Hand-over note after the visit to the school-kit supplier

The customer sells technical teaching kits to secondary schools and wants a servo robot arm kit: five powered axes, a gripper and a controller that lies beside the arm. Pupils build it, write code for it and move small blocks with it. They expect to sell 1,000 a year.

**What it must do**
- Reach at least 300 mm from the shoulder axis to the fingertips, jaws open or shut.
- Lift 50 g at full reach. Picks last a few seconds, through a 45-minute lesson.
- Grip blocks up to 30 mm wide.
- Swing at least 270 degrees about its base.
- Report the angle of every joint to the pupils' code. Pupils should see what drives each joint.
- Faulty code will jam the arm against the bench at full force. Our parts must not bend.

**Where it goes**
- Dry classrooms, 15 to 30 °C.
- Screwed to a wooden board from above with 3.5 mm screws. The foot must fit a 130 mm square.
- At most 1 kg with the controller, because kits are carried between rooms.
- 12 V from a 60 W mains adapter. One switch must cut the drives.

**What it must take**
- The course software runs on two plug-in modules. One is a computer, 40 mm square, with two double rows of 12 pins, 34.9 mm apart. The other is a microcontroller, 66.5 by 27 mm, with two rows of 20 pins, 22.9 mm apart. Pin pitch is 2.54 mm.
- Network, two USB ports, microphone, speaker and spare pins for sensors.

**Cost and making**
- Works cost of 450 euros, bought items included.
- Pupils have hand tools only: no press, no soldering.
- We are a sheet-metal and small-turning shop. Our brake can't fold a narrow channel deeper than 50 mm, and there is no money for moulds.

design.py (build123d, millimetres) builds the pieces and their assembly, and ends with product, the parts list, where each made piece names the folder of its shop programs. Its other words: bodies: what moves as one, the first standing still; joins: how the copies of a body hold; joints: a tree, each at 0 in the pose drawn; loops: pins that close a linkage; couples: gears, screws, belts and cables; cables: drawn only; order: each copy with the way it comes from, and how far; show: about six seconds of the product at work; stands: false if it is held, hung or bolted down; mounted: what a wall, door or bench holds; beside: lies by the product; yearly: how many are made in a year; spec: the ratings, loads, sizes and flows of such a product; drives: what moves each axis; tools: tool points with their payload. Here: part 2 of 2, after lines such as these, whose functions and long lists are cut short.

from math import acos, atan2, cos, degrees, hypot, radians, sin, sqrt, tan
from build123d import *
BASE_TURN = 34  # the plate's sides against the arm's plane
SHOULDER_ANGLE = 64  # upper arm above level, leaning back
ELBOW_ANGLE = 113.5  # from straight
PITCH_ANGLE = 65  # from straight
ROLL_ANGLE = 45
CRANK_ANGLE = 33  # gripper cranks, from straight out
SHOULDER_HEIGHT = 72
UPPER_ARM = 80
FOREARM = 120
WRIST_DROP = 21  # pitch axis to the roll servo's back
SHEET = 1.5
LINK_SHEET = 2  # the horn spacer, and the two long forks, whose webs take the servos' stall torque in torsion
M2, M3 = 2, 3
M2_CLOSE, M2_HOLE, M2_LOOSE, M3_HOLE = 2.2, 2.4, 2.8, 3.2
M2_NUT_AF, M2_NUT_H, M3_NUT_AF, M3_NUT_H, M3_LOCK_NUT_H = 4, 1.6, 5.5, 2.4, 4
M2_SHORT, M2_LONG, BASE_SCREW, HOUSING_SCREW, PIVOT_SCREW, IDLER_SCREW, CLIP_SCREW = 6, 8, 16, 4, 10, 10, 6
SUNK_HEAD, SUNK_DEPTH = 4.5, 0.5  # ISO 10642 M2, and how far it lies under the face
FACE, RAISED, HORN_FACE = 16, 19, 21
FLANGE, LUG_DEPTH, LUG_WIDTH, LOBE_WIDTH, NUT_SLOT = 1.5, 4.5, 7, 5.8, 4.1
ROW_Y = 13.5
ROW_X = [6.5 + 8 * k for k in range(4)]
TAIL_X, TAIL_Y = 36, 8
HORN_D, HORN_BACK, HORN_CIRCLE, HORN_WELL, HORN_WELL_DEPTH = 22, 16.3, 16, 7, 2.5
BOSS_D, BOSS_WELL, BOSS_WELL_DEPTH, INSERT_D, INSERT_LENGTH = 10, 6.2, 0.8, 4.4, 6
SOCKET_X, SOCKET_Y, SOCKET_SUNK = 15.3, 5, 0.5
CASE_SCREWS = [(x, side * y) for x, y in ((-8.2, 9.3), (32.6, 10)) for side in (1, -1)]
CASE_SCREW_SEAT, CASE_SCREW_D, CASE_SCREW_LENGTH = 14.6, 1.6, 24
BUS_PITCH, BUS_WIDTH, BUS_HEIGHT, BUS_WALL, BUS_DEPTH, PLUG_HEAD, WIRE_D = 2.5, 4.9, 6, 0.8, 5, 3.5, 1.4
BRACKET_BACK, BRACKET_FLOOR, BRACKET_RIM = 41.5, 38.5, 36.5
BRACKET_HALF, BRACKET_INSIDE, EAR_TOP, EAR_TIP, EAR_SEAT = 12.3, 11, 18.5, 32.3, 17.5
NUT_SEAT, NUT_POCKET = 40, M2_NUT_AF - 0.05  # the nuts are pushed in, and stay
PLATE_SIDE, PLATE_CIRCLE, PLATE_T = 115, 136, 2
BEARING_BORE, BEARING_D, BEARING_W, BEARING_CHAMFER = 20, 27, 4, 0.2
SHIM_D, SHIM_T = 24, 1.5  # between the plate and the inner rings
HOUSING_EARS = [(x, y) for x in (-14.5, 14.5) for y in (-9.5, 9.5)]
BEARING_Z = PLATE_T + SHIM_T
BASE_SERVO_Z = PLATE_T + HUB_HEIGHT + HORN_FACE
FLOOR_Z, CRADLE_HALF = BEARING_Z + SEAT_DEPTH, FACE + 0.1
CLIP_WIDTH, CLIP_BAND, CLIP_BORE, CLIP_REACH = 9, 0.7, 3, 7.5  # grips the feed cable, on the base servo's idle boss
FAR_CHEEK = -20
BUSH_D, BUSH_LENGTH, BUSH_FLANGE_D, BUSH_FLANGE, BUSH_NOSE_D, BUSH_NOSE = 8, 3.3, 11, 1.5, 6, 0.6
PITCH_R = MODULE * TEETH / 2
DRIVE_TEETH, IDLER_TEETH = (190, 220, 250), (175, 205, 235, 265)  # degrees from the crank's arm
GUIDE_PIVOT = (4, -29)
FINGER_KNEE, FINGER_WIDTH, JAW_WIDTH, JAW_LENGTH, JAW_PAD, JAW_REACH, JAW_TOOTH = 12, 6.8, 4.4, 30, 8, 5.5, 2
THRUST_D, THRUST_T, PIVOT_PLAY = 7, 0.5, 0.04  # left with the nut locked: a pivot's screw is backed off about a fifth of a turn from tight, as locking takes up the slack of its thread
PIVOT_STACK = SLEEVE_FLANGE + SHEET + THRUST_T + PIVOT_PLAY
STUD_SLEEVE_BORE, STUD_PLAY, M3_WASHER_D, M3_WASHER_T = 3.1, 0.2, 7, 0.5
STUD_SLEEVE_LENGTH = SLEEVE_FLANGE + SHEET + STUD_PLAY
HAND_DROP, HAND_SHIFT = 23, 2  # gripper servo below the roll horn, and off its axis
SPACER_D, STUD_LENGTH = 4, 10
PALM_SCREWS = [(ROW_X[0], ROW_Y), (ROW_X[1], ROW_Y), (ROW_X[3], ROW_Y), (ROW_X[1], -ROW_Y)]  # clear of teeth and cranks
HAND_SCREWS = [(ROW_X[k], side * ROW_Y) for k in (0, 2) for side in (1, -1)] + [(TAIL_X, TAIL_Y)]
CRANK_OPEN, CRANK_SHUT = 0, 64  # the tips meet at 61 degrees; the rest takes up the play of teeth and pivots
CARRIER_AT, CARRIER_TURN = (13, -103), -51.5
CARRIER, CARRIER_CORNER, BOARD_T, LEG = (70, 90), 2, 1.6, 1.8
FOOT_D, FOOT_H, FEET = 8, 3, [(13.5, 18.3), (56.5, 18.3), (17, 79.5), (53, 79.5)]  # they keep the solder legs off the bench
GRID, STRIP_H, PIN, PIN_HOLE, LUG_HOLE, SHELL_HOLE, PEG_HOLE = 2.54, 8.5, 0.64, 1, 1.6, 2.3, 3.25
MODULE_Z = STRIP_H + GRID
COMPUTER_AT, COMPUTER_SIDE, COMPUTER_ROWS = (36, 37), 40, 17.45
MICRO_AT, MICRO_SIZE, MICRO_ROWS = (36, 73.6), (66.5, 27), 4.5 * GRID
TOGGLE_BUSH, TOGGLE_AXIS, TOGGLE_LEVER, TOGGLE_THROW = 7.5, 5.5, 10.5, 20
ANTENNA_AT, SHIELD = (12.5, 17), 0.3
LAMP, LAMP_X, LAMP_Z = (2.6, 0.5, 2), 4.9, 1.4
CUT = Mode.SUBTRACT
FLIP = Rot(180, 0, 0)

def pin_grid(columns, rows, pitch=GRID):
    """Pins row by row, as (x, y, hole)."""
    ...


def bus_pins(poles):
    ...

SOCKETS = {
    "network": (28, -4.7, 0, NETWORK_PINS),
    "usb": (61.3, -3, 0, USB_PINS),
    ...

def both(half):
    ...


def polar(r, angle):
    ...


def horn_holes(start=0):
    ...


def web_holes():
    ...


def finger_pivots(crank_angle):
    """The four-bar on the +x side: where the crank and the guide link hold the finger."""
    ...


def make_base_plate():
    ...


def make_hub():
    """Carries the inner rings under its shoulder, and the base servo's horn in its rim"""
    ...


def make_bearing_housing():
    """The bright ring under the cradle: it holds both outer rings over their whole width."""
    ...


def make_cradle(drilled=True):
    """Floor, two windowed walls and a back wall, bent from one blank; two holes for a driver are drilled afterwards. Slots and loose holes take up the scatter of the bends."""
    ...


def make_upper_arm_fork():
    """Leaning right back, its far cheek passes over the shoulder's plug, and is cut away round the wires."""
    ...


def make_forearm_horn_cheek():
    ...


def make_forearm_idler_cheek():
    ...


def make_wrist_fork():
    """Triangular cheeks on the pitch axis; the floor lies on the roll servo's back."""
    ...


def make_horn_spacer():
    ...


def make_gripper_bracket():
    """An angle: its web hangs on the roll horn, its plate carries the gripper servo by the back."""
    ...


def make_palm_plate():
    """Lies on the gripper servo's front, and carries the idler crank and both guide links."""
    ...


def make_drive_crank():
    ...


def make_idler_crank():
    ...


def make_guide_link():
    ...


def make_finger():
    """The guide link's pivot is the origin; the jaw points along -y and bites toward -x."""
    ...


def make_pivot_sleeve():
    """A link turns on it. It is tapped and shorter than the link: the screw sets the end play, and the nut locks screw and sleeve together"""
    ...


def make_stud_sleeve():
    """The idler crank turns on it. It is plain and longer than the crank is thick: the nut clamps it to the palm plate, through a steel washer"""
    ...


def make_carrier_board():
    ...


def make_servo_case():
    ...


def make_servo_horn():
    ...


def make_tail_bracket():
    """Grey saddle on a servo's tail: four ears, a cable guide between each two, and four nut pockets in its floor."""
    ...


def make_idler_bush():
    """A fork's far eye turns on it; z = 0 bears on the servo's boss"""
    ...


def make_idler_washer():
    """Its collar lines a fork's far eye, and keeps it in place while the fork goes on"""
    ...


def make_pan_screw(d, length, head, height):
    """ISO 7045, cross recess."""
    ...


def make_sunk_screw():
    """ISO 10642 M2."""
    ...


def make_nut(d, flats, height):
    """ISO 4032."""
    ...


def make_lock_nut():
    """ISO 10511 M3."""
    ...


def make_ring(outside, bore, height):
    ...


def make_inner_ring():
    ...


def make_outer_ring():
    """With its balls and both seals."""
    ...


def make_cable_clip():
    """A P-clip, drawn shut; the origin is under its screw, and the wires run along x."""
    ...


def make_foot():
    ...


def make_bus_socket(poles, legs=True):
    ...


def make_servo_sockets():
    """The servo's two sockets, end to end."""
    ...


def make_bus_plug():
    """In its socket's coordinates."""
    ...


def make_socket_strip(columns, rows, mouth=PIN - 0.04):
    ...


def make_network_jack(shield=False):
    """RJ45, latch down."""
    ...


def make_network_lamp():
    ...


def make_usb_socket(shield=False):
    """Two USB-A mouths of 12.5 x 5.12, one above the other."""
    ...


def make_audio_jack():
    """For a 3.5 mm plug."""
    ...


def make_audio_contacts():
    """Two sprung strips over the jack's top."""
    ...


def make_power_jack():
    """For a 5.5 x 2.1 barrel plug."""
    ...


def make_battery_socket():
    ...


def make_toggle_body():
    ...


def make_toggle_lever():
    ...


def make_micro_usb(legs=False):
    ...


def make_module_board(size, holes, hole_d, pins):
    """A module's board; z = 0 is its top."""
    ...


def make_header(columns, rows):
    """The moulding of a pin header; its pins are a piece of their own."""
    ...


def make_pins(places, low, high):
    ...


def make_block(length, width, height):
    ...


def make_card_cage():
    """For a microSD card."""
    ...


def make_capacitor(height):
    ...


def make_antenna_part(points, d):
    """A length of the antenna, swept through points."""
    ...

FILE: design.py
def make_antenna():
    """Coaxial lead, sleeve and bare tip; the origin is its snap plug."""
    lead = [(0, 0, 0), (0, -5, 0.5), (-6.5, -29.5, -0.5), (-11.5, -50.5, -2.5)]
    sleeve = Plane(lead[-1], z_dir=(-3.5, -31, -4))
    tip = [sleeve.from_local_coords((0, 0, 39)), (-18.5, -98, -7.5), (-23, -106.5, -8)]
    with BuildPart() as antenna:
        add(make_antenna_part(lead, 1.2))
        with BuildSketch(Plane(sleeve.origin, x_dir=sleeve.x_dir, z_dir=-sleeve.y_dir)):
            Polygon((0, -1), (1, -1), (2.4, 3), (2.4, 31), (1.6, 34), (1.6, 40), (0, 40), align=None)
        revolve(axis=Axis(sleeve.origin, sleeve.z_dir))
        add(make_antenna_part(tip, 0.6))
        Cylinder(1.3, 2, mode=CUT)
    return antenna.part


# ---------------------------------------------------------------- where things stand


def frame(origin, x, z):
    return Plane(origin, x_dir=x, z_dir=z).location


PLATE = Rot(0, 0, BASE_TURN)
SHOULDER = frame((0, 0, SHOULDER_HEIGHT), (1, 0, 0), (0, -1, 0))
UPPER_FORK = SHOULDER * Rot(0, 0, SHOULDER_ANGLE)
FOREARM_FORK = UPPER_FORK * Pos(UPPER_ARM, 0) * Rot(0, 0, ELBOW_ANGLE)
WRIST_FORK = FOREARM_FORK * Pos(FOREARM, 0) * Rot(0, 0, PITCH_ANGLE)
ROLL_SERVO = WRIST_FORK * frame((WRIST_DROP + FACE, 0, 0), (0, -1, 0), (1, 0, 0))
HAND = ROLL_SERVO * Pos(0, 0, HORN_FACE) * Rot(0, 0, ROLL_ANGLE)
GRIP = HAND * frame((0, -HAND_SHIFT, HAND_DROP), (1, 0, 0), (0, 1, 0))

# Each servo: its place, the body of its case, the body of its horn
SERVOS = {
    "base": (frame((0, 0, BASE_SERVO_Z), (1, 0, 0), (0, 0, -1)), "turret", "base"),
    "shoulder": (SHOULDER, "turret", "upper arm"),
    "elbow": (UPPER_FORK * Pos(UPPER_ARM, 0) * Rot(0, 0, 180), "upper arm", "forearm"),
    "wrist pitch": (FOREARM_FORK * Pos(FOREARM, 0) * Rot(0, 0, 180), "forearm", "wrist"),
    "wrist roll": (ROLL_SERVO, "wrist", "hand"),
    "gripper": (GRIP * Pos(-PITCH_R, 0), "hand", "drive crank"),
}
SERVO = {name: at for name, (at, _, _) in SERVOS.items()}
CRANK_PIN, KNUCKLE, GUIDE_ANGLE = finger_pivots(CRANK_ANGLE)
FINGER_ANGLE = degrees(atan2(CRANK_PIN[1] - KNUCKLE[1], CRANK_PIN[0] - KNUCKLE[0])) - 90 + FINGER_KNEE
SIDES = {"drive": -1, "idler": 1}


def on_side(side, point, angle, z):
    """Places a flat gripper piece; on the drive side it lies turned over."""
    over = Pos(0, 0, SHEET) * Rot(0, 180, 0) if side == "drive" else Pos()
    return GRIP * Pos(0, 0, z) * over * Pos(*point) * Rot(0, 0, angle)


DRIVE_CRANK = on_side("drive", (PITCH_R, 0), -CRANK_ANGLE, HORN_FACE)
HORN = {"base": PLATE * SERVO["base"], "shoulder": UPPER_FORK, "elbow": FOREARM_FORK, "wrist pitch": WRIST_FORK, "wrist roll": ROLL_SERVO * Rot(0, 0, ROLL_ANGLE),
        "gripper": SERVO["gripper"] * Rot(0, 0, CRANK_ANGLE - DRIVE_TEETH[0])}
CLIP = Pos(0, 0, BASE_SERVO_Z + RAISED)
BOARD = Pos(*CARRIER_AT, FOOT_H) * Rot(0, 0, CARRIER_TURN)
ON_BOARD = {name: BOARD * Pos(x, y, BOARD_T) * Rot(0, 0, turn) for name, (x, y, turn, _) in SOCKETS.items()}
COMPUTER = BOARD * Pos(*COMPUTER_AT, 2 * BOARD_T + MODULE_Z)
MICRO = BOARD * Pos(*MICRO_AT, 2 * BOARD_T + MODULE_Z)
COMPUTER_PINS = [(x + row, y) for row in both(COMPUTER_ROWS) for x, y, _ in pin_grid(2, 12)]
MICRO_PINS = [(x, row) for row in both(MICRO_ROWS) for x, _, _ in pin_grid(20, 1)]
MICRO_BUS_SOCKETS = [Pos(x, y) for x in (-18.9, -8.7) for y in both(6.6)] + [Pos(-26.7, 0) * Rot(0, 0, 90)]
MICRO_SERIAL_SOCKET = Pos(9.4, 0) * Rot(0, 0, 90)
MICRO_TAILS = [(at * Pos(x, y)).position for at in (*MICRO_BUS_SOCKETS, MICRO_SERIAL_SOCKET) for x, y, _ in bus_pins(3)]
MICRO_HEADERS = [(1.5, -5.2), (1.5, 6.6)]
MICRO_HEADER_PINS = [(x + u, y + v) for x, y in MICRO_HEADERS for u, v, _ in pin_grid(4, 2)] + [(10.7 + u, 8) for u, _, _ in pin_grid(3, 1)]

COPIES = {}  # piece: [(place, body, step of the assembly)]


def put(piece, body, step, *places):
    COPIES.setdefault(piece, []).extend((place, body, step) for place in places)


def places(piece):
    return [place for place, _, _ in COPIES[piece]]


def bolt(servo, holes, face, grip, step, screw="Screw M2x6"):
    """Screws through what lies on a servo's flange (face 1: front, -1: back), into nuts in its slots."""
    at, body, _ = SERVOS[servo]
    for x, y in holes:
        hole = at * Pos(x, y) * (Pos() if face > 0 else FLIP)
        slot = "tail" if x == TAIL_X else "upper" if y > 0 else "lower"
        put(screw, body, step, hole * Pos(0, 0, FACE + grip))
        put("Nut M2", body, f"{servo} {slot} nuts", hole * Pos(0, 0, FACE - FLANGE - M2_NUT_H) * Rot(0, 0, 0 if x == TAIL_X else 90))


def servo_socket(servo, side):
    return SERVO[servo] * frame((SOCKET_X, side * SOCKET_Y, -FACE + SOCKET_SUNK + BUS_HEIGHT), (0, 1, 0), (0, 0, -1))


put("Base plate", "base", "plate", PLATE)
put("Hub", "base", "hub", PLATE * Pos(0, 0, PLATE_T))
put("Bearing shim", "base", "shim", Pos(0, 0, PLATE_T))
for k, row in enumerate(("lower", "upper")):
    put("Bearing inner ring", "base", f"{row} bearing", Pos(0, 0, BEARING_Z + k * BEARING_W))
    put("Bearing outer ring", "turret", f"{row} bearing", Pos(0, 0, BEARING_Z + k * BEARING_W))
put("Bearing housing", "turret", "housing", Pos(0, 0, FLOOR_Z))
put("Housing screw", "turret", "housing screws", *[Pos(*p, FLOOR_Z + SHEET) for p in HOUSING_EARS])
put("Base screw", "base", "base screws", *[PLATE * Pos(*p, SUNK_DEPTH) * FLIP for p in horn_holes()])
put("Cable clip", "turret", "clip", CLIP)
put("Clip screw", "turret", "clip screw", CLIP * Pos(0, 0, 2 * CLIP_BAND))
put("Cradle", "turret", "cradle", Pos())
put("Upper arm fork", "upper arm", "shoulder fork", UPPER_FORK)
put("Forearm horn cheek", "forearm", "horn cheek", FOREARM_FORK)
put("Forearm idler cheek", "forearm", "idler cheek", FOREARM_FORK)
put("Wrist fork", "wrist", "wrist pitch fork", WRIST_FORK)
put("Horn spacer", "hand", "horn spacer", HAND)
put("Gripper bracket", "hand", "gripper bracket", HAND)

for name, (at, fixed, moving) in SERVOS.items():
    put("Servo case", fixed, f"{name} servo", at)
    put("Servo horn", moving, f"{name} servo", HORN[name])
    put("Servo horn screw", moving, f"{name} servo", HORN[name] * Pos(0, 0, HORN_FACE - HORN_WELL_DEPTH))
    put("Servo case screw", fixed, f"{name} servo", *[at * Pos(x, y, CASE_SCREW_SEAT) for x, y in CASE_SCREWS])
    put("Servo insert", fixed, f"{name} servo", at * Pos(0, 0, BOSS_WELL_DEPTH - RAISED))
    put("Servo socket", fixed, f"{name} servo", servo_socket(name, 0))
    put("Bus plug", fixed, f"{name} plugs", *[servo_socket(name, side) for side in ((1,) if name == "gripper" else (1, -1))])
    if name != "base":
        grip = {"shoulder": LINK_SHEET, "elbow": LINK_SHEET, "wrist roll": LINK_SHEET + SHEET}.get(name, SHEET)
        put("Screw M2x8" if name == "wrist roll" else "Screw M2x6", moving, f"{name} horn screws", *[HORN[name] * Pos(*p, HORN_FACE + grip) for p in horn_holes()])

for name in ("base", "shoulder", "elbow", "wrist pitch"):
    at, body, _ = SERVOS[name]
    put("Tail bracket", body, f"{name} bracket", at)
    for y, z in web_holes():
        put("Screw M2x6", body, f"{name} web screws", at * frame((BRACKET_BACK + (SHEET if body == "turret" else LINK_SHEET), y, z), (0, 0, 1), (1, 0, 0)))
        put("Nut M2", body, f"{name} web nuts", at * frame((NUT_SEAT - M2_NUT_H, y, z), (0, 0, 1), (1, 0, 0)))
    for face, word in ((1, "front"), (-1, "back")):
        bolt(name, [(TAIL_X, y) for y in both(TAIL_Y)], face, EAR_SEAT - FACE, f"{name} {word} screws")

for name in ("shoulder", "elbow", "wrist pitch"):
    at, body, link = SERVOS[name]
    boss = at * FLIP * Pos(0, 0, RAISED)
    put("Idler washer", link, f"{name} washer", at * FLIP * Pos(0, 0, -FAR_CHEEK))
    put("Idler bush", body, f"{name} bush", boss)
    put("Idler screw", body, f"{name} idler screw", boss * Pos(0, 0, BUSH_LENGTH + BUSH_FLANGE))

for face, word in ((1, "front"), (-1, "back")):
    bolt("shoulder", [(x, -ROW_Y) for x in ROW_X], face, CRADLE_HALF - FACE + SHEET, f"shoulder {word} screws")
bolt("wrist roll", [(ROW_X[k], y) for k in (0, 2) for y in both(ROW_Y)], -1, SHEET, "wrist roll back screws")
bolt("gripper", HAND_SCREWS, -1, SHEET, "gripper back screws")
bolt("gripper", PALM_SCREWS, 1, RAISED - FACE + SHEET, "gripper front screws", "Screw M2x8")

put("Palm spacer", "hand", "palm spacers", *[SERVO["gripper"] * Pos(*p, FACE) for p in PALM_SCREWS])
put("Palm plate", "hand", "palm", GRIP * Pos(0, 0, RAISED))
put("Idler stud", "hand", "stud", GRIP * Pos(PITCH_R, 0, RAISED))
put("Stud sleeve", "hand", "stud sleeve", GRIP * Pos(PITCH_R, 0, RAISED + SHEET))
put("Stud washer", "hand", "stud washer", GRIP * Pos(PITCH_R, 0, RAISED + SHEET + STUD_SLEEVE_LENGTH))
put("Nut M3", "hand", "stud nut", GRIP * Pos(PITCH_R, 0, RAISED + SHEET + STUD_SLEEVE_LENGTH + M3_WASHER_T))
put("Drive crank", "drive crank", "drive crank", DRIVE_CRANK)
put("Idler crank", "idler crank", "idler crank", on_side("idler", (PITCH_R, 0), -CRANK_ANGLE, HORN_FACE))
for side, sign in SIDES.items():
    put("Guide link", f"{side} guide", "guide links", on_side(side, GUIDE_PIVOT, GUIDE_ANGLE, HORN_FACE))
    put("Finger", f"{side} finger", "fingers", on_side(side, KNUCKLE, FINGER_ANGLE, RAISED))
    for (x, y), body, word in ((GUIDE_PIVOT, "hand", "guide"), (CRANK_PIN, f"{side} finger", "finger"), (KNUCKLE, f"{side} finger", "finger")):
        pivot = GRIP * Pos(sign * x, y, RAISED)
        put("Pivot sleeve", body, f"{word} sleeves", pivot * Pos(0, 0, SHEET))
        put("Thrust washer", body, f"{word} washers", pivot * Pos(0, 0, SHEET + PIVOT_STACK - THRUST_T))
        put("Pivot screw", body, f"{word} screws", pivot * Pos(0, 0, SHEET + PIVOT_STACK))
        put("Nut M3", body, f"{word} nuts", pivot * FLIP)

put("Carrier board", "base", "carrier", BOARD)
put("Foot", "base", "feet", *[BOARD * Pos(*p) for p in FEET])
SOLDERED = {"network": "Network jack", "usb": "USB socket", "microphone": "Audio jack", "speaker": "Audio jack", "left strip": "IO socket strip", "right strip": "IO socket strip",
            "computer left": "Computer socket strip", "computer right": "Computer socket strip", "micro front": "Microcontroller socket strip", "micro rear": "Microcontroller socket strip",
            "power": "Power jack", "battery": "Battery socket", "toggle": "Power switch", "bus": "Servo bus socket", "rs485": "RS-485 socket", "micro usb": "Micro USB socket"}
for name, piece in SOLDERED.items():
    put(piece, "base", "switch" if name == "toggle" else "sockets", ON_BOARD[name])
put("Network jack shield", "base", "sockets", ON_BOARD["network"])
for colour, x in zip(("green", "yellow"), both(LAMP_X)):
    put(f"Network jack {colour} lamp", "base", "socket parts", ON_BOARD["network"] * Pos(x, 0, LAMP_Z))
put("Audio jack contacts", "base", "socket parts", ON_BOARD["microphone"], ON_BOARD["speaker"])
put("USB socket shield", "base", "sockets", ON_BOARD["usb"])
TOGGLE_PIVOT = ON_BOARD["toggle"] * Pos(0, 2 - TOGGLE_BUSH, TOGGLE_AXIS)
put("Power switch lever", "switch lever", "switch", TOGGLE_PIVOT * Rot(0, 0, TOGGLE_THROW / 2) * Rot(90, 0, 0))
put("Bus plug", "base", "controller plug", ON_BOARD["bus"])

put("Computer board", "base", "computer", COMPUTER)
put("Computer header", "base", "computer", *[COMPUTER * Pos(x, 0, -BOARD_T - GRID) for x in both(COMPUTER_ROWS)])
put("Computer pins", "base", "computer", COMPUTER)
put("Computer chip", "base", "computer", COMPUTER * Pos(7.6, -5.6), COMPUTER * Pos(-4, 0, -BOARD_T) * FLIP)
put("Computer small chip", "base", "computer", *[COMPUTER * Pos(*p) for p in ((-10.5, -3), (-10.5, -9.5), (-4.5, -7), (-3.5, 1.5), (4.5, 17))])
put("Computer radio can", "base", "computer", COMPUTER * Pos(7.3, 9))
put("Computer card cage", "base", "computer", COMPUTER * Pos(-7.3, 12.4))
put("Computer camera socket", "base", "computer", COMPUTER * Pos(-6, -17.4))
put("Computer USB socket", "base", "computer", COMPUTER * Pos(10, -20.3))
put("Computer antenna plug", "base", "computer", COMPUTER * Pos(*ANTENNA_AT))
put("Antenna", "base", "computer", Pos((COMPUTER * Pos(*ANTENNA_AT, 2)).position))

put("Microcontroller board", "base", "microcontroller", MICRO)
put("Microcontroller header", "base", "microcontroller", *[MICRO * Pos(0, y, -BOARD_T - GRID) for y in both(MICRO_ROWS)])
put("Microcontroller pins", "base", "microcontroller", MICRO)
put("Microcontroller bus socket", "base", "microcontroller", *[MICRO * at for at in MICRO_BUS_SOCKETS])
put("Microcontroller serial socket", "base", "microcontroller", MICRO * MICRO_SERIAL_SOCKET)
put("Microcontroller tall capacitor", "base", "microcontroller", MICRO * Pos(-18.7, 0))
put("Microcontroller capacitor", "base", "microcontroller", MICRO * Pos(-8.7, 0))
put("Microcontroller switch", "base", "microcontroller", MICRO * Pos(-31.3, 0))
put("Microcontroller switch knob", "base", "microcontroller", MICRO * Pos(-31.3, -1.5, 6))
put("Microcontroller port header", "base", "microcontroller", *[MICRO * Pos(*p) for p in MICRO_HEADERS])
put("Microcontroller debug header", "base", "microcontroller", MICRO * Pos(10.7, 8))
put("Microcontroller port pins", "base", "microcontroller", MICRO)
put("Microcontroller button", "base", "microcontroller", MICRO * Pos(16.6, -0.3))
put("Microcontroller regulator", "base", "microcontroller", MICRO * Pos(22.7, -3.4), MICRO * Pos(23.5, 4.4), MICRO * Pos(18.2, 7.5))
put("Microcontroller chip", "base", "microcontroller", MICRO * Pos(16, 0, -BOARD_T) * FLIP)
put("Microcontroller USB socket", "base", "microcontroller", MICRO * Pos(33.6, 0) * Rot(0, 0, 90))

if __name__ == "__main__":

    def each(piece, shape):
        return [place * shape for place in places(piece)]

    assembly = Compound(children=[
        *each("Base plate", make_base_plate()),  # Base plate
        *each("Hub", make_hub()),  # Hub
        *each("Bearing shim", make_ring(SHIM_D, BEARING_BORE + 0.1, SHIM_T)),  # Bearing shim
        *each("Bearing inner ring", make_inner_ring()),  # Bearing inner ring
        *each("Bearing outer ring", make_outer_ring()),  # Bearing outer ring
        *each("Bearing housing", make_bearing_housing()),  # Bearing housing
        *each("Cradle", make_cradle()),  # Cradle
        *each("Upper arm fork", make_upper_arm_fork()),  # Upper arm fork
        *each("Forearm horn cheek", make_forearm_horn_cheek()),  # Forearm horn cheek
        *each("Forearm idler cheek", make_forearm_idler_cheek()),  # Forearm idler cheek
        *each("Wrist fork", make_wrist_fork()),  # Wrist fork
        *each("Tail bracket", make_tail_bracket()),  # Tail bracket
        *each("Idler bush", make_idler_bush()),  # Idler bush
        *each("Idler washer", make_idler_washer()),  # Idler washer
        *each("Horn spacer", make_horn_spacer()),  # Horn spacer
        *each("Gripper bracket", make_gripper_bracket()),  # Gripper bracket
        *each("Palm plate", make_palm_plate()),  # Palm plate
        *each("Palm spacer", make_ring(SPACER_D, M2_CLOSE, RAISED - FACE)),  # Palm spacer
        *each("Drive crank", make_drive_crank()),  # Drive crank
        *each("Idler crank", make_idler_crank()),  # Idler crank
        *each("Guide link", make_guide_link()),  # Guide link
        *each("Finger", make_finger()),  # Finger
        *each("Pivot sleeve", make_pivot_sleeve()),  # Pivot sleeve
        *each("Thrust washer", make_ring(THRUST_D, M3_HOLE, THRUST_T)),  # Thrust washer
        *each("Stud sleeve", make_stud_sleeve()),  # Stud sleeve
        *each("Stud washer", make_ring(M3_WASHER_D, M3_HOLE, M3_WASHER_T)),  # Stud washer
        *each("Servo case", make_servo_case()),  # Servo case
        *each("Servo horn", make_servo_horn()),  # Servo horn
        *each("Servo horn screw", make_pan_screw(M3, 5, 5.4, 2.2)),  # Servo horn screw
        *each("Servo case screw", make_pan_screw(CASE_SCREW_D, CASE_SCREW_LENGTH, 3.5, 1.3)),  # Servo case screw
        *each("Servo insert", make_ring(INSERT_D, M3, INSERT_LENGTH)),  # Servo insert
        *each("Servo socket", make_servo_sockets()),  # Servo socket
        *each("Bus plug", make_bus_plug()),  # Bus plug
        *each("Cable clip", make_cable_clip()),  # Cable clip
        *each("Screw M2x6", make_pan_screw(M2, M2_SHORT, 4, 1.6)),  # Screw M2x6
        *each("Screw M2x8", make_pan_screw(M2, M2_LONG, 4, 1.6)),  # Screw M2x8
        *each("Base screw", make_sunk_screw()),  # Base screw
        *each("Housing screw", make_pan_screw(M2, HOUSING_SCREW, 4, 1.6)),  # Housing screw
        *each("Clip screw", make_pan_screw(M3, CLIP_SCREW, 5.6, 2.4)),  # Clip screw
        *each("Idler screw", make_pan_screw(M3, IDLER_SCREW, 5.6, 2.4)),  # Idler screw
        *each("Pivot screw", make_pan_screw(M3, PIVOT_SCREW, 5.6, 2.4)),  # Pivot screw
        *each("Idler stud", make_ring(M3, 0, STUD_LENGTH)),  # Idler stud
        *each("Nut M2", make_nut(M2, M2_NUT_AF, M2_NUT_H)),  # Nut M2
        *each("Nut M3", make_lock_nut()),  # Nut M3
        *each("Carrier board", make_carrier_board()),  # Carrier board
        *each("Foot", make_foot()),  # Foot
        *each("Network jack", make_network_jack()),  # Network jack
        *each("Network jack shield", make_network_jack(shield=True)),  # Network jack shield
        *each("Network jack green lamp", make_network_lamp()),  # Network jack green lamp
        *each("Network jack yellow lamp", make_network_lamp()),  # Network jack yellow lamp
        *each("USB socket", make_usb_socket()),  # USB socket
        *each("USB socket shield", make_usb_socket(shield=True)),  # USB socket shield
        *each("Audio jack", make_audio_jack()),  # Audio jack
        *each("Audio jack contacts", make_audio_contacts()),  # Audio jack contacts
        *each("IO socket strip", make_socket_strip(3, 17, mouth=1)),  # IO socket strip
        *each("Computer socket strip", make_socket_strip(2, 12)),  # Computer socket strip
        *each("Microcontroller socket strip", make_socket_strip(20, 1)),  # Microcontroller socket strip
        *each("Power jack", make_power_jack()),  # Power jack
        *each("Battery socket", make_battery_socket()),  # Battery socket
        *each("Power switch", make_toggle_body()),  # Power switch
        *each("Power switch lever", make_toggle_lever()),  # Power switch lever
        *each("Servo bus socket", make_bus_socket(3)),  # Servo bus socket
        *each("RS-485 socket", make_bus_socket(4)),  # RS-485 socket
        *each("Micro USB socket", make_micro_usb(legs=True)),  # Micro USB socket
        *each("Computer board", make_module_board((COMPUTER_SIDE,) * 2, [(x, y) for x in both(17.6) for y in both(17.6)], 2.9, COMPUTER_PINS)),  # Computer board
        *each("Computer header", make_header(2, 12)),  # Computer header
        *each("Computer pins", make_pins(COMPUTER_PINS, -10, 1.5)),  # Computer pins
        *each("Computer chip", make_block(13, 11.5, 1.2)),  # Computer chip
        *each("Computer small chip", make_block(2.5, 2, 0.8)),  # Computer small chip
        *each("Computer radio can", make_block(11.5, 10.5, 1.5)),  # Computer radio can
        *each("Computer card cage", make_card_cage()),  # Computer card cage
        *each("Computer camera socket", make_block(16, 3.2, 2)),  # Computer camera socket
        *each("Computer USB socket", make_micro_usb()),  # Computer USB socket
        *each("Computer antenna plug", make_ring(2.6, 0, 3)),  # Computer antenna plug
        *each("Antenna", make_antenna()),  # Antenna
        *each("Microcontroller board", make_module_board(MICRO_SIZE, [(x, y) for x in both(30) for y in both(9)], 3.8, MICRO_PINS + MICRO_TAILS)),  # Microcontroller board
        *each("Microcontroller header", make_header(20, 1)),  # Microcontroller header
        *each("Microcontroller pins", make_pins(MICRO_PINS, -10, 1)),  # Microcontroller pins
        *each("Microcontroller bus socket", make_bus_socket(3)),  # Microcontroller bus socket
        *each("Microcontroller serial socket", make_bus_socket(3)),  # Microcontroller serial socket
        *each("Microcontroller tall capacitor", make_capacitor(9.5)),  # Microcontroller tall capacitor
        *each("Microcontroller capacitor", make_capacitor(7.7)),  # Microcontroller capacitor
        *each("Microcontroller switch", make_block(3.8, 11, 6)),  # Microcontroller switch
        *each("Microcontroller switch knob", make_block(2, 2, 4.5)),  # Microcontroller switch knob
        *each("Microcontroller port header", make_header(4, 2)),  # Microcontroller port header
        *each("Microcontroller debug header", make_header(3, 1)),  # Microcontroller debug header
        *each("Microcontroller port pins", make_pins(MICRO_HEADER_PINS, 0, 6.5)),  # Microcontroller port pins
        *each("Microcontroller button", make_block(3.6, 6.4, 4)),  # Microcontroller button
        *each("Microcontroller regulator", make_block(4, 2.6, 1.6)),  # Microcontroller regulator
        *each("Microcontroller chip", make_block(7, 7, 1.4)),  # Microcontroller chip
        *each("Microcontroller USB socket", make_micro_usb()),  # Microcontroller USB socket
    ])


# ---------------------------------------------------------------- the product


def copies(piece=None, body=None, step=None):
    """The names of the copies of a piece, on a body or in a step."""
    return [f"{name}-{k}" for name, rows in COPIES.items() for k, (_, b, s) in enumerate(rows, 1) if piece in (None, name) and body in (None, b) and step in (None, s)]


def spot(place, *point):
    return [round(v, 3) for v in (place * Pos(*point)).position]


def way(place, *direction):
    return [round(v, 5) for v in (place * Pos(*direction)).position - place.position]


def step(name, place=None, direction=(0, 0, 1), travel=20):
    """One step of the assembly; what it puts comes from this direction, in the place's coordinates."""
    names = [name] if name.startswith("@") else copies(step=name)
    return {"put": names} if place is None else {"put": names, "from": way(place, *direction), "travel": travel}


def group(name, *steps):
    return {"group": name, "steps": list(steps)}


def servo_steps(name):
    """A servo with nuts slid into the slots that will be used; the slots' ribs, which keep the nuts in, aren't drawn"""
    slots = [(f"{name} {slot} nuts", direction) for slot, direction in (("tail", (1, 0, 0)), ("upper", (0, 1, 0)), ("lower", (0, -1, 0)))]
    return [step(f"{name} servo"), *[step(s, SERVO[name], d, 10) for s, d in slots if copies(step=s)]]


def servo_group(name):
    return group(f"{name} servo", *servo_steps(name))


def bracket_group(name):
    return group(f"{name} bracket", step(f"{name} bracket"), step(f"{name} web nuts", SERVO[name], (-1, 0, 0), 10))


def ear_screws_and_plugs(name):
    at = SERVO[name]
    return [step(f"{name} front screws", at, (0, 0, 1), 12), step(f"{name} back screws", at, (0, 0, -1), 12), step(f"{name} plugs", at, (0, 0, -1), 12)]


def mount_in_cradle(name):
    """The servo is lowered in with its bracket loose on its tail, and screwed fast where it has settled: the base servo by its horn in the hub's rim."""
    at = SERVO[name]
    return [group(f"{name} servo", *servo_steps(name), bracket_group(name), step(f"@{name} bracket", at, (1, 0, 0), 15)), step(f"@{name} servo", PLATE, travel=80),
            step(f"{name} web screws", at, (1, 0, 0), 10), *ear_screws_and_plugs(name)]


def mount_by_tail(name, *webs):
    """The bracket is screwed to its web first; then the servo slides between its ears."""
    at = SERVO[name]
    return [bracket_group(name), step(f"@{name} bracket", at, (-1, 0, 0), 70), *[step(web, at, (1, 0, 0), 90) for web in webs], step(f"{name} web screws", at, (1, 0, 0), 10),
            servo_group(name), step(f"@{name} servo", at, (-1, 0, 0), 70), *ear_screws_and_plugs(name)]


def line_eye(name):
    return step(f"{name} washer", HORN[name], travel=6)


def hang_fork(name, link):
    """A link slides over its servo, and takes horn screws on one side, bush and screw on the other."""
    at = HORN[name]
    return [step(f"@{link}", at, (1, 0, 0), 45), step(f"{name} horn screws", at, (0, 0, 1), 10), step(f"{name} bush", at, (0, 0, -1), 10), step(f"{name} idler screw", at, (0, 0, -1), 15)]


def bus_cable(start, end, *routes):
    """Ground, supply and data wire from plug to plug; start and end are (body, socket), each route a list of points on the way."""
    wires = []
    for k, route in enumerate(routes):
        ends = [(socket * Pos((k - 1) * BUS_PITCH, 0, BUS_HEIGHT + PLUG_HEAD)) for _, socket in (start, end)]
        points = [ends[0].position, *map(Vector, route), ends[1].position]
        through = [[start[0], spot(ends[0], 0, 0), way(ends[0], 0, 0, 1)]]
        for i in range(1, len(points) - 1):
            heading = ((points[i] - points[i - 1]).normalized() + (points[i + 1] - points[i]).normalized()).normalized()
            through.append([start[0] if 2 * i < len(points) else end[0], list(points[i]), [round(v, 3) for v in heading]])
        wires.append({"d": WIRE_D, "finish": "black plastic", "through": through + [[end[0], spot(ends[1], 0, 0), way(ends[1], 0, 0, -1)]]})
    return wires


def plug_of(servo, side):
    return (SERVOS[servo][1], servo_socket(servo, side))


def through_clip(angle):
    """The way of one of the three wires that fill the clip's loop."""
    y, z = polar(WIRE_D / sqrt(3), angle)
    return [tuple(spot(CLIP, x, y - CLIP_REACH, z + CLIP_BORE / 2 + CLIP_BAND)) for x in (-CLIP_WIDTH / 2 - 3, *both(CLIP_WIDTH / 2), CLIP_WIDTH / 2 + 2)]


def beside(route, *shift):
    """Three routes side by side."""
    return [[tuple(p + k * s for p, s in zip(point, shift)) for point in route] for k in (-1, 0, 1)]


def hinge(name, on, moves, place, limits=None, **more):
    return {"name": name, "type": "hinge", "on": on, "moves": moves, "at": spot(place, 0, 0), "axis": way(place, 0, 0, 1), **({"range": list(limits)} if limits else {}), **more}


def sheet_piece(name, material="aluminium 5052-H32", finish="black anodised"):
    return {"folder": name.lower().replace(" ", "_"), "material": material, "finish": finish}


def part_of(unit, finish, grams, material="PA6", **more):
    return {"bought": unit, "finish": finish, "material": material, "grams": grams, **more}


AX12 = "Dynamixel AX-12A bus servo 12 V 1.5 A, 1.5 N m, geared 254:1, with potentiometer and driver"
NANOPI = "NanoPi NEO Air single-board computer 5 V 2 A with antenna"
OPENCM = "OpenCM9.04 microcontroller module 5 to 16 V"
RJ45, USB, AUDIO = "RJ45 jack with magnetics and lamps, HR911105A", "USB-A double socket", "3.5 mm audio jack"
BEARING = "thin-section ball bearing 6704-2RS C3, 20 x 27 x 4"
SWITCH = "toggle switch 28 V 5 A, right angle"
BLACK, WHITE, CREAM, BRIGHT = "black plastic", "white plastic", "#e6dec8 plastic", "nickel"
SERVO_SPEED = 354  # 59 rpm
RAISED_POSE = {"shoulder": 20, "elbow": -60, "wrist pitch": 20}
LOWERED_POSE = {"shoulder": 59, "elbow": -70, "wrist pitch": 39}
JAWS_OPEN, JAWS_SHUT = -28, 20

TOOL_POINT = on_side("idler", KNUCKLE, FINGER_ANGLE, RAISED + SHEET / 2) * Pos(-JAW_REACH, JAW_PAD / 2 - JAW_LENGTH)

product = {
    "name": "Five-axis servo robot arm kit with gripper and controller",
    "yearly": 1000,
    "pieces": {
        "Base plate": {"folder": "base_plate", "material": "steel DC01", "finish": "black paint"},
        "Hub": {"folder": "hub", "material": "aluminium 6061-T6", "finish": "aluminium"},
        **{name: sheet_piece(name) for name in ("Cradle", "Upper arm fork", "Forearm horn cheek", "Forearm idler cheek", "Wrist fork", "Horn spacer", "Gripper bracket", "Palm plate")},
        **{name: sheet_piece(name, "steel C45", "blackened steel") for name in ("Drive crank", "Idler crank", "Guide link", "Finger")},  # hardened, to bear the servo's stall and a knock
        "Bearing housing": {"folder": "bearing_housing", "material": "stainless steel 303", "finish": "stainless steel"},
        "Pivot sleeve": {"folder": "pivot_sleeve", "material": "brass C360", "finish": "brass"},
        "Stud sleeve": {"folder": "stud_sleeve", "material": "brass C360", "finish": "brass"},
        "Carrier board": {"folder": "carrier_board", "material": "FR4", "finish": "#14508c plastic"},
        "Bearing inner ring": part_of(BEARING, "steel", 2.2, "bearing steel 100Cr6"),
        "Bearing outer ring": part_of(BEARING, "steel", 3.5, "bearing steel 100Cr6"),
        "Bearing shim": part_of(f"steel shim ring {BEARING_BORE} x {SHIM_D} x {SHIM_T}", "blackened steel", 1.6, "steel C45"),
        "Tail bracket": part_of("ROBOTIS FP04-F3 frame for the AX-12A", "#a9adad plastic", 3.5, "PA6-GF30"),
        "Idler bush": part_of("ROBOTIS BPF-BU pivot bush for the AX-12A", BLACK, 0.4, "acetal (POM)"),
        "Idler washer": part_of("ROBOTIS BPF-WA pivot washer for the AX-12A", BLACK, 0.15, "acetal (POM)"),
        "Screw M2x6": {"bought": f"ISO7045 M2x{M2_SHORT}", "finish": BRIGHT},
        "Screw M2x8": {"bought": f"ISO7045 M2x{M2_LONG}", "finish": BRIGHT},
        "Base screw": {"bought": f"ISO10642 M2x{BASE_SCREW}"},
        "Housing screw": {"bought": f"ISO7045 M2x{HOUSING_SCREW}", "finish": "blackened steel"},
        "Clip screw": {"bought": f"ISO7045 M3x{CLIP_SCREW}", "finish": BRIGHT},
        "Idler screw": {"bought": f"ISO7045 M3x{IDLER_SCREW}", "finish": BRIGHT},
        "Pivot screw": {"bought": f"ISO7045 M3x{PIVOT_SCREW}", "finish": BRIGHT},
        "Idler stud": {"bought": f"STUD M3x{STUD_LENGTH}"},
        "Nut M2": {"bought": "ISO4032 M2", "finish": BRIGHT},
        "Nut M3": {"bought": "ISO10511 M3", "finish": BRIGHT},
        "Thrust washer": {"bought": "NYLON M3", "finish": BLACK},
        "Stud washer": {"bought": "ISO7089 M3", "finish": BRIGHT},
        "Cable clip": part_of("nylon P-clip for a cable of 3 mm", BLACK, 0.2),
        "Foot": {"bought": f"FOOT {FOOT_D}x{FOOT_H}"},
        "Palm spacer": part_of("blackened steel spacer 2.2 x 4 x 3", "blackened steel", 0.2, "free-cutting steel 11SMnPb30"),
        "Servo case": part_of(AX12, "#1d1e21 plastic", 48.5, "PA6-GF30"),
        "Servo horn": part_of(AX12, "#1d1e21 plastic", 2.6, "PA6-GF30", threads=[{"male": False, "d": M2, "pitch": 0.4, "from": [*p, HORN_FACE], "to": [*p, HORN_BACK]} for p in horn_holes()]),  # the threads are four captive steel nuts
        "Servo horn screw": part_of(AX12, BRIGHT, 0.6, "bolt steel 23MnB4"),
        "Servo case screw": part_of(AX12, BRIGHT, 0.5, "bolt steel 23MnB4"),
        "Servo insert": part_of(AX12, "brass", 0.4, "brass C360", threads=[{"male": False, "d": M3, "pitch": 0.5, "from": [0, 0, 0], "to": [0, 0, INSERT_LENGTH]}]),
        "Servo socket": part_of(AX12, CREAM, 0.5),
        "Bus plug": part_of("Molex 5264 plug, 3 poles, 3 A, crimped on a bus cable", CREAM, 0.3),
        "Network jack": part_of(RJ45, BLACK, 3.5),
        "Network jack shield": part_of(RJ45, BRIGHT, 2, "brass C260"),
        "Network jack green lamp": part_of(RJ45, "#4fae3a plastic", 0.01),
        "Network jack yellow lamp": part_of(RJ45, "#c9c22a plastic", 0.01),
        "USB socket": part_of(USB, BLACK, 2.5),
        "USB socket shield": part_of(USB, BRIGHT, 2, "brass C260"),
        "Audio jack": part_of(AUDIO, BLACK, 0.4),
        "Audio jack contacts": part_of(AUDIO, BRIGHT, 0.1, "phosphor bronze"),
        "IO socket strip": part_of("socket strip 3 x 17, 2.54 mm", BLACK, 4),
        "Computer socket strip": part_of("socket strip 2 x 12, 2.54 mm", BLACK, 1.9),
        "Microcontroller socket strip": part_of("socket strip 1 x 20, 2.54 mm", BLACK, 1.6),
        "Power jack": part_of("barrel jack 5.5 x 2.1, 12 V 5 A", BLACK, 1.5),
        "Battery socket": part_of("battery socket, 2 poles, 2.5 mm, 3 A, right angle, surface mount", CREAM, 0.4),
        "Power switch": part_of(SWITCH, "#1478c8 plastic", 3.5),
        "Power switch lever": part_of(SWITCH, "chrome", 0.5, "brass C360"),
        "Servo bus socket": part_of("Molex 5267 socket, 3 poles, 3 A", CREAM, 0.3),
        "RS-485 socket": part_of("Molex 5267 socket, 4 poles, 3 A", CREAM, 0.4),
        "Micro USB socket": part_of("micro USB power socket", BRIGHT, 0.3, "brass C260", inside=BLACK),
        "Computer board": part_of(NANOPI, "#3c4670 plastic", 5, "FR4"),
        "Computer header": part_of(NANOPI, BLACK, 0.4),
        "Computer pins": part_of(NANOPI, BRIGHT, 2, "brass C260"),
        "Computer chip": part_of(NANOPI, "#303030 plastic", 0.4),
        "Computer small chip": part_of(NANOPI, "#303030 plastic", 0.02),
        "Computer radio can": part_of(NANOPI, BRIGHT, 0.5, "nickel silver"),
        "Computer card cage": part_of(NANOPI, BRIGHT, 0.4, "stainless steel 304"),
        "Computer camera socket": part_of(NANOPI, CREAM, 0.2),
        "Computer USB socket": part_of(NANOPI, BRIGHT, 0.3, "brass C260", inside=BLACK),
        "Computer antenna plug": part_of(NANOPI, "brass", 0.1, "brass C260"),
        "Antenna": part_of(NANOPI, "#303030 plastic", 1.5, "PVC"),
        "Microcontroller board": part_of(OPENCM, "#235a8c plastic", 5.5, "FR4"),
        "Microcontroller header": part_of(OPENCM, BLACK, 0.4),
        "Microcontroller pins": part_of(OPENCM, BRIGHT, 1.5, "brass C260"),
        "Microcontroller bus socket": part_of(OPENCM, CREAM, 0.3),
        "Microcontroller serial socket": part_of(OPENCM, WHITE, 0.3),
        "Microcontroller tall capacitor": part_of(OPENCM, "aluminium", 0.5, "aluminium 1050-H14"),
        "Microcontroller capacitor": part_of(OPENCM, "aluminium", 0.4, "aluminium 1050-H14"),
        "Microcontroller switch": part_of(OPENCM, BRIGHT, 0.6),
        "Microcontroller switch knob": part_of(OPENCM, BLACK, 0.05),
        "Microcontroller port header": part_of(OPENCM, BLACK, 0.15),
        "Microcontroller debug header": part_of(OPENCM, BLACK, 0.05),
        "Microcontroller port pins": part_of(OPENCM, "brass", 0.4, "brass C260"),
        "Microcontroller button": part_of(OPENCM, WHITE, 0.2),
        "Microcontroller regulator": part_of(OPENCM, BLACK, 0.05),
        "Microcontroller chip": part_of(OPENCM, BLACK, 0.2),
        "Microcontroller USB socket": part_of(OPENCM, BRIGHT, 0.3, "brass C260", inside=BLACK),
    },
    "bodies": {body: copies(body=body) for body in ("base", "turret", "upper arm", "forearm", "wrist", "hand", "drive crank", "idler crank", "drive guide", "idler guide", "drive finger", "idler finger", "switch lever")},
    # The screws in the horns and in the servos' inserts take a plastic-safe thread locker, which is listed as no join
    "joins": [
        *[[ring, "Hub-1", "press"] for ring in copies("Bearing inner ring")],
        *[[ring, "Bearing housing-1", "press"] for ring in copies("Bearing outer ring")],
        *[[nut, *copies(step=f"{name} bracket"), "press"] for name in SERVOS for nut in copies(step=f"{name} web nuts")],
        *[[foot, "Carrier board-1", "glue"] for foot in copies("Foot")],
        ["Idler stud-1", "Palm plate-1", "press"],  # clinched: the sheet flows into a groove under its head
        # A bus plug is pushed in by hand, and held by its friction ramp and spring contacts
        *[[plug, f"Servo socket-{k}", "press"] for k, name in enumerate(SERVOS, 1) for plug in copies(step=f"{name} plugs")],
        [*copies(step="controller plug"), "Servo bus socket-1", "press"],
        *[[socket, "Carrier board-1", "solder"] for socket in copies(step="sockets") + ["Power switch-1"]],
        # The modules come with their parts on; a header's moulding sits on its soldered pins
        *[[part, f"{module} board-1", "solder"] for module in ("Computer", "Microcontroller") for part in copies(step=module.lower()) if part.startswith(module) and "board" not in part and "knob" not in part],
        ["Antenna-1", "Computer antenna plug-1", "solder"],
        *[[f"{module} pins-1", strip, "press"] for module in ("Computer", "Microcontroller") for strip in copies(f"{module} socket strip")],  # held by the strips' spring contacts, and pulled out by hand
    ],
    # A driven joint's range is the angle limit stored in its servo, whose own travel is 300 degrees; there are no stops.
    "joints": [
        hinge("base", "base", "turret", Pos(0, 0, BEARING_Z), (BASE_TURN - 150, BASE_TURN + 150)),
        hinge("shoulder", "turret", "upper arm", UPPER_FORK, (40 - SHOULDER_ANGLE, 215 - SHOULDER_ANGLE)),  # further down, the horn cheek would come too near the first cable
        hinge("elbow", "upper arm", "forearm", FOREARM_FORK, (-120 - ELBOW_ANGLE, 120 - ELBOW_ANGLE)),
        hinge("wrist pitch", "forearm", "wrist", WRIST_FORK, (-70 - PITCH_ANGLE, 110 - PITCH_ANGLE)),
        hinge("wrist roll", "wrist", "hand", HAND, (-150 - ROLL_ANGLE, 150 - ROLL_ANGLE)),
        hinge("gripper", "hand", "drive crank", GRIP * Pos(-PITCH_R, 0, HORN_FACE), (CRANK_OPEN - CRANK_ANGLE, CRANK_SHUT - CRANK_ANGLE)),
        hinge("idler crank", "hand", "idler crank", GRIP * Pos(PITCH_R, 0, HORN_FACE)),
        *[hinge(f"{side} finger", f"{side} crank", f"{side} finger", GRIP * Pos(sign * CRANK_PIN[0], CRANK_PIN[1], HORN_FACE)) for side, sign in SIDES.items()],
        *[hinge(f"{side} guide", "hand", f"{side} guide", GRIP * Pos(sign * GUIDE_PIVOT[0], GUIDE_PIVOT[1], HORN_FACE)) for side, sign in SIDES.items()],
        hinge("power switch", "base", "switch lever", TOGGLE_PIVOT, (-TOGGLE_THROW, 0), holds_by=["Power switch lever-1", "Power switch-1"]),  # by the switch's own toggle spring
    ],
    "loops": [{"between": [f"{side} guide", f"{side} finger"], "at": spot(GRIP, sign * KNUCKLE[0], KNUCKLE[1], HORN_FACE), "axis": way(GRIP, 0, 0, 1)} for side, sign in SIDES.items()],
    "couples": [{"follows": "idler crank", "drive": "gripper", "ratio": -1, "between": ["Idler crank-1", "Drive crank-1"]}],
    "drives": [{"joint": name, "by": [f"Servo case-{k}", f"Servo horn-{k}"], "rated": 0.3, "peak": 1.5, "speed": SERVO_SPEED, "brake": False} for k, name in enumerate(SERVOS, 1)],
    "tools": [{"on": "Finger-2", "at": spot(TOOL_POINT, 0, 0), "payload_kg": 0.05}],  # an estimate; at full reach it takes half of the shoulder's stall torque, and is held only briefly
    # Rails
    #   12 V, 5 A: mains adapter at the barrel jack, whose plug cuts off a battery at the battery socket. Each inlet has its fuse (5 A, 3 A); then come a transistor that blocks
    #     a reversed supply, and the toggle switch, which cuts the drives. The servo bus takes 2.9 A at most and the converter 2 A.
    #   12 V, 2.9 A: the servo bus, whose plugs and wires are rated 3 A. An electronic breaker cuts it off above that, but passes twice as much for the 30 ms in which motors start.
    #     Six stalled servos would ask 9 A; a pick at full reach asks 2.4 A: gripper 1.5, shoulder 0.4, elbow 0.2 (a held torque draws 1.5 A times the square of its share of stall), idling 0.3.
    #     The microcontroller reads the bus current, and lowers the servos' torque limits before the breaker acts.
    #   5 V, 4 A: step-down converter on the carrier: computer 2 A, USB sockets 1.1 A (fused), IO strips 2 x 0.25 A (fused), 3.3 V rail 0.3 A, microcontroller 0.1 A.
    #     Without 12 V, a transistor lets the micro USB inlet feed this rail, but not the servos.
    #   3.3 V, 0.3 A: regulator on the carrier; network chip, bus buffer and RS-485 driver.
    # Each servo holds its own motor bridge and potentiometer (1.5 A at stall). Ground, 12 V and half-duplex data are chained through their paired sockets:
    #   carrier - base - shoulder - elbow - wrist pitch - wrist roll - gripper. There is no brake, fan or stop button.
    "cables": [
        *bus_cable(("base", ON_BOARD["bus"]), plug_of("base", 1),  # climbs in front of the wall, inboard of the upper arm's cheek, to the clip that takes its pull
                   [(30.5, -101, 28), (35, -86, 36), (42, -66, 38), (46, -42, 38), (42, -27, 36), (32, -21, 36), (16, -20, 34), (-1, -20, 33), (-11, -20, 37), (-17.5, -19.8, 44.5), (-19.5, -14, 48.5), (-15.5, -8.5, 53), *through_clip(-30), (12, -3.5, 57.3)],
                   [(29, -101, 28), (33, -86, 37), (38, -66, 40), (42, -42, 38), (40, -27, 35), (31, -21, 32), (15, -20, 31.5), (-1, -20, 31.3), (-12, -20.5, 35.5), (-18.5, -20.5, 43), (-20, -16.5, 52), (-15.5, -11, 57), *through_clip(90), (12, -5.5, 58)],
                   [(27.5, -101, 28), (31.5, -86, 37), (36, -66, 40), (41, -42, 36), (39, -27, 33), (31, -21, 30), (15, -20, 30), (-1, -20, 29.6), (-13, -20.5, 33.5), (-19.5, -20, 41), (-21.5, -16, 48), (-18, -11.5, 53.5), *through_clip(210), (12, -7.7, 57.3)]),
        *bus_cable(plug_of("base", -1), plug_of("shoulder", -1),  # passes under the sweep of the upper arm
                   [(10, 7.5, 57.3), (-7, 9, 56.5), (-14.5, 10.5, 48), (-15.5, 12, 38), (-20, 17, 32), (-19.5, 26, 33), (-17, 33, 41), (-16, 35, 53), (-7, 34, 52), (7, 33, 55), (15, 28, 62)],
                   [(10, 5, 57.3), (-8, 7, 56.5), (-15, 8.5, 48), (-16, 10, 37), (-21, 16, 30), (-20, 27, 31), (-17.5, 35, 39), (-14, 37, 53), (-6, 36, 51), (7, 35, 55), (15, 30, 64)],
                   [(10, 2.5, 57.3), (-9, 5, 56.5), (-15.5, 6.5, 48), (-16, 8, 36), (-21.5, 15, 28), (-20, 28, 29), (-15.5, 37, 37), (-11, 39, 51), (-4, 38, 49), (7, 37, 55), (15, 32, 66)]),
        *bus_cable(plug_of("shoulder", 1), plug_of("elbow", -1), *beside([(17, 34, 79), (25, 56, 80), (33, 68, 93), (36, 55, 112), (33, 33, 126)], 1.5, 0, 0)),
        *bus_cable(plug_of("elbow", 1), plug_of("wrist pitch", -1),
                   [(16, 29, 129), (5, 22, 132), (-5, 13, 139), (-19, 10, 148), (-31, 6, 146), (-37, 6, 135), (-44, 13, 118), (-57, 24, 104), (-64, 30, 114), (-69, 30, 135)],
                   [(17, 30, 127), (3, 22, 130), (-5, 13, 136), (-18, 10, 142), (-30, 7, 143), (-36, 7, 133), (-44, 15, 117), (-57, 26, 103), (-65, 32, 113), (-69, 32, 136)],
                   [(18, 31, 127), (7, 32, 139), (-9, 30, 142), (-19, 28, 133), (-30, 28, 115), (-43, 28, 97), (-56, 30, 110), (-67, 33, 138)]),
        *bus_cable(plug_of("wrist pitch", 1), plug_of("wrist roll", -1),
                   [(-75, 30, 153), (-86, 30, 157), (-95, 22, 159), (-99, 10, 157), (-101, 6, 150)],
                   [(-76, 31, 154), (-85, 30, 162), (-94, 22, 162), (-101, 10, 160), (-102, 4.5, 150)],
                   [(-77, 30, 157), (-84, 30, 165), (-95, 22, 164), (-103, 10, 159), (-103, 3, 150)]),
        *bus_cable(plug_of("wrist roll", 1), plug_of("gripper", 1),
                   [(-109, -3, 154), (-117, -8, 165), (-132, -12, 169), (-143, -20, 164), (-154, -28, 150), (-164, -36, 138), (-176, -40, 126), (-174, -40, 115), (-164, -36, 107), (-149, -28, 100)],
                   [(-109, -5, 154), (-116, -8, 163), (-127, -12, 165), (-136, -20, 160), (-152, -28, 145), (-161, -36, 134), (-171, -40, 122), (-171, -40, 111), (-162, -36, 103), (-149, -29, 98)],
                   [(-109, -7, 153), (-116, -9.5, 161), (-126, -13, 163), (-134, -20, 157), (-146, -28, 143), (-156, -36, 135), (-166, -40, 123), (-166, -40, 113), (-160, -36, 105), (-148, -28, 98)]),
    ],
    "order": [
        group("arm",
              step("cradle"),
              group("slewing ring", step("housing"), step("lower bearing", PLATE), step("upper bearing", PLATE), step("hub", PLATE)),
              step("@slewing ring", PLATE, (0, 0, -1)), step("housing screws", PLATE, travel=10),
              *mount_in_cradle("base"), step("clip", PLATE), step("clip screw", PLATE, travel=10), *mount_in_cradle("shoulder"),
              step("shim", PLATE, (0, 0, -1)), step("plate", PLATE, (0, 0, -1)), step("base screws", PLATE, (0, 0, -1)),
              group("upper arm", step("shoulder fork"), *mount_by_tail("elbow"), line_eye("shoulder")), *hang_fork("shoulder", "upper arm"),
              group("forearm", step("horn cheek"), *mount_by_tail("wrist pitch", "idler cheek"), line_eye("elbow")), *hang_fork("elbow", "forearm"),
              group("wrist", step("wrist pitch fork"), servo_group("wrist roll"), step("@wrist roll servo", ROLL_SERVO), step("wrist roll back screws", ROLL_SERVO, (0, 0, -1)),
                    step("wrist roll plugs", ROLL_SERVO, (0, 0, -1)), line_eye("wrist pitch")),
              *hang_fork("wrist pitch", "wrist"),
              step("horn spacer", HAND), step("gripper bracket", HAND), step("wrist roll horn screws", HAND),
              group("gripper",
                    servo_group("gripper"), step("@gripper servo"), step("palm spacers", GRIP),
                    group("palm", step("palm"), step("stud", GRIP, (0, 0, -1))), step("@palm", GRIP), step("gripper front screws", GRIP),
                    step("drive crank", GRIP), step("gripper horn screws", GRIP), step("stud sleeve", GRIP), step("idler crank", GRIP), step("stud washer", GRIP), step("stud nut", GRIP),
                    step("guide sleeves", GRIP), step("guide links", GRIP), step("guide washers", GRIP), step("guide screws", GRIP), step("guide nuts", GRIP, (0, 0, -1), 10),
                    step("finger sleeves", GRIP, (0, 0, -1), 8), step("fingers", GRIP, (0, 0, -1), 8), step("finger washers", GRIP), step("finger screws", GRIP), step("finger nuts", GRIP, (0, 0, -1), 10)),
              step("@gripper", GRIP, travel=50), step("gripper back screws", GRIP, (0, 0, -1)), step("gripper plugs", GRIP, (0, 0, -1))),
        step("@arm"),
        group("controller", step("carrier"), {**step("sockets", BOARD), "put": copies(step="sockets") + copies(step="socket parts")}, step("switch", BOARD),
              step("feet", BOARD, (0, 0, -1)), step("computer", BOARD), step("microcontroller", BOARD), step("controller plug", BOARD)),
        step("@controller", BOARD),
    ],
    "show": [
        {"move": {**RAISED_POSE, "wrist roll": -ROLL_ANGLE, "gripper": JAWS_OPEN}, "seconds": 0.8},
        {"move": LOWERED_POSE, "seconds": 0.7},
        {"move": {"gripper": JAWS_SHUT}, "seconds": 0.5},
        {"move": RAISED_POSE, "seconds": 0.7},
        {"move": {"base": -100, "wrist roll": 90 - ROLL_ANGLE}, "seconds": 1},
        {"move": LOWERED_POSE, "seconds": 0.7},
        {"move": {"gripper": JAWS_OPEN}, "seconds": 0.4},
        {"move": RAISED_POSE, "seconds": 0.6},
        {"move": {name: 0 for name in SERVOS}, "seconds": 1.1},
    ],
    "stands": False,
    "mounted": ["Base plate-1"],  # screwed to the bench through its edge holes, by screws that aren't drawn
    "beside": ["Carrier board-1", *copies("Foot")],
    "spec": {"grams": 790, "volts": 12, "watts": 60},  # the watts are the adapter's; the mass is an estimate: base 240, arm 470, controller 80
}
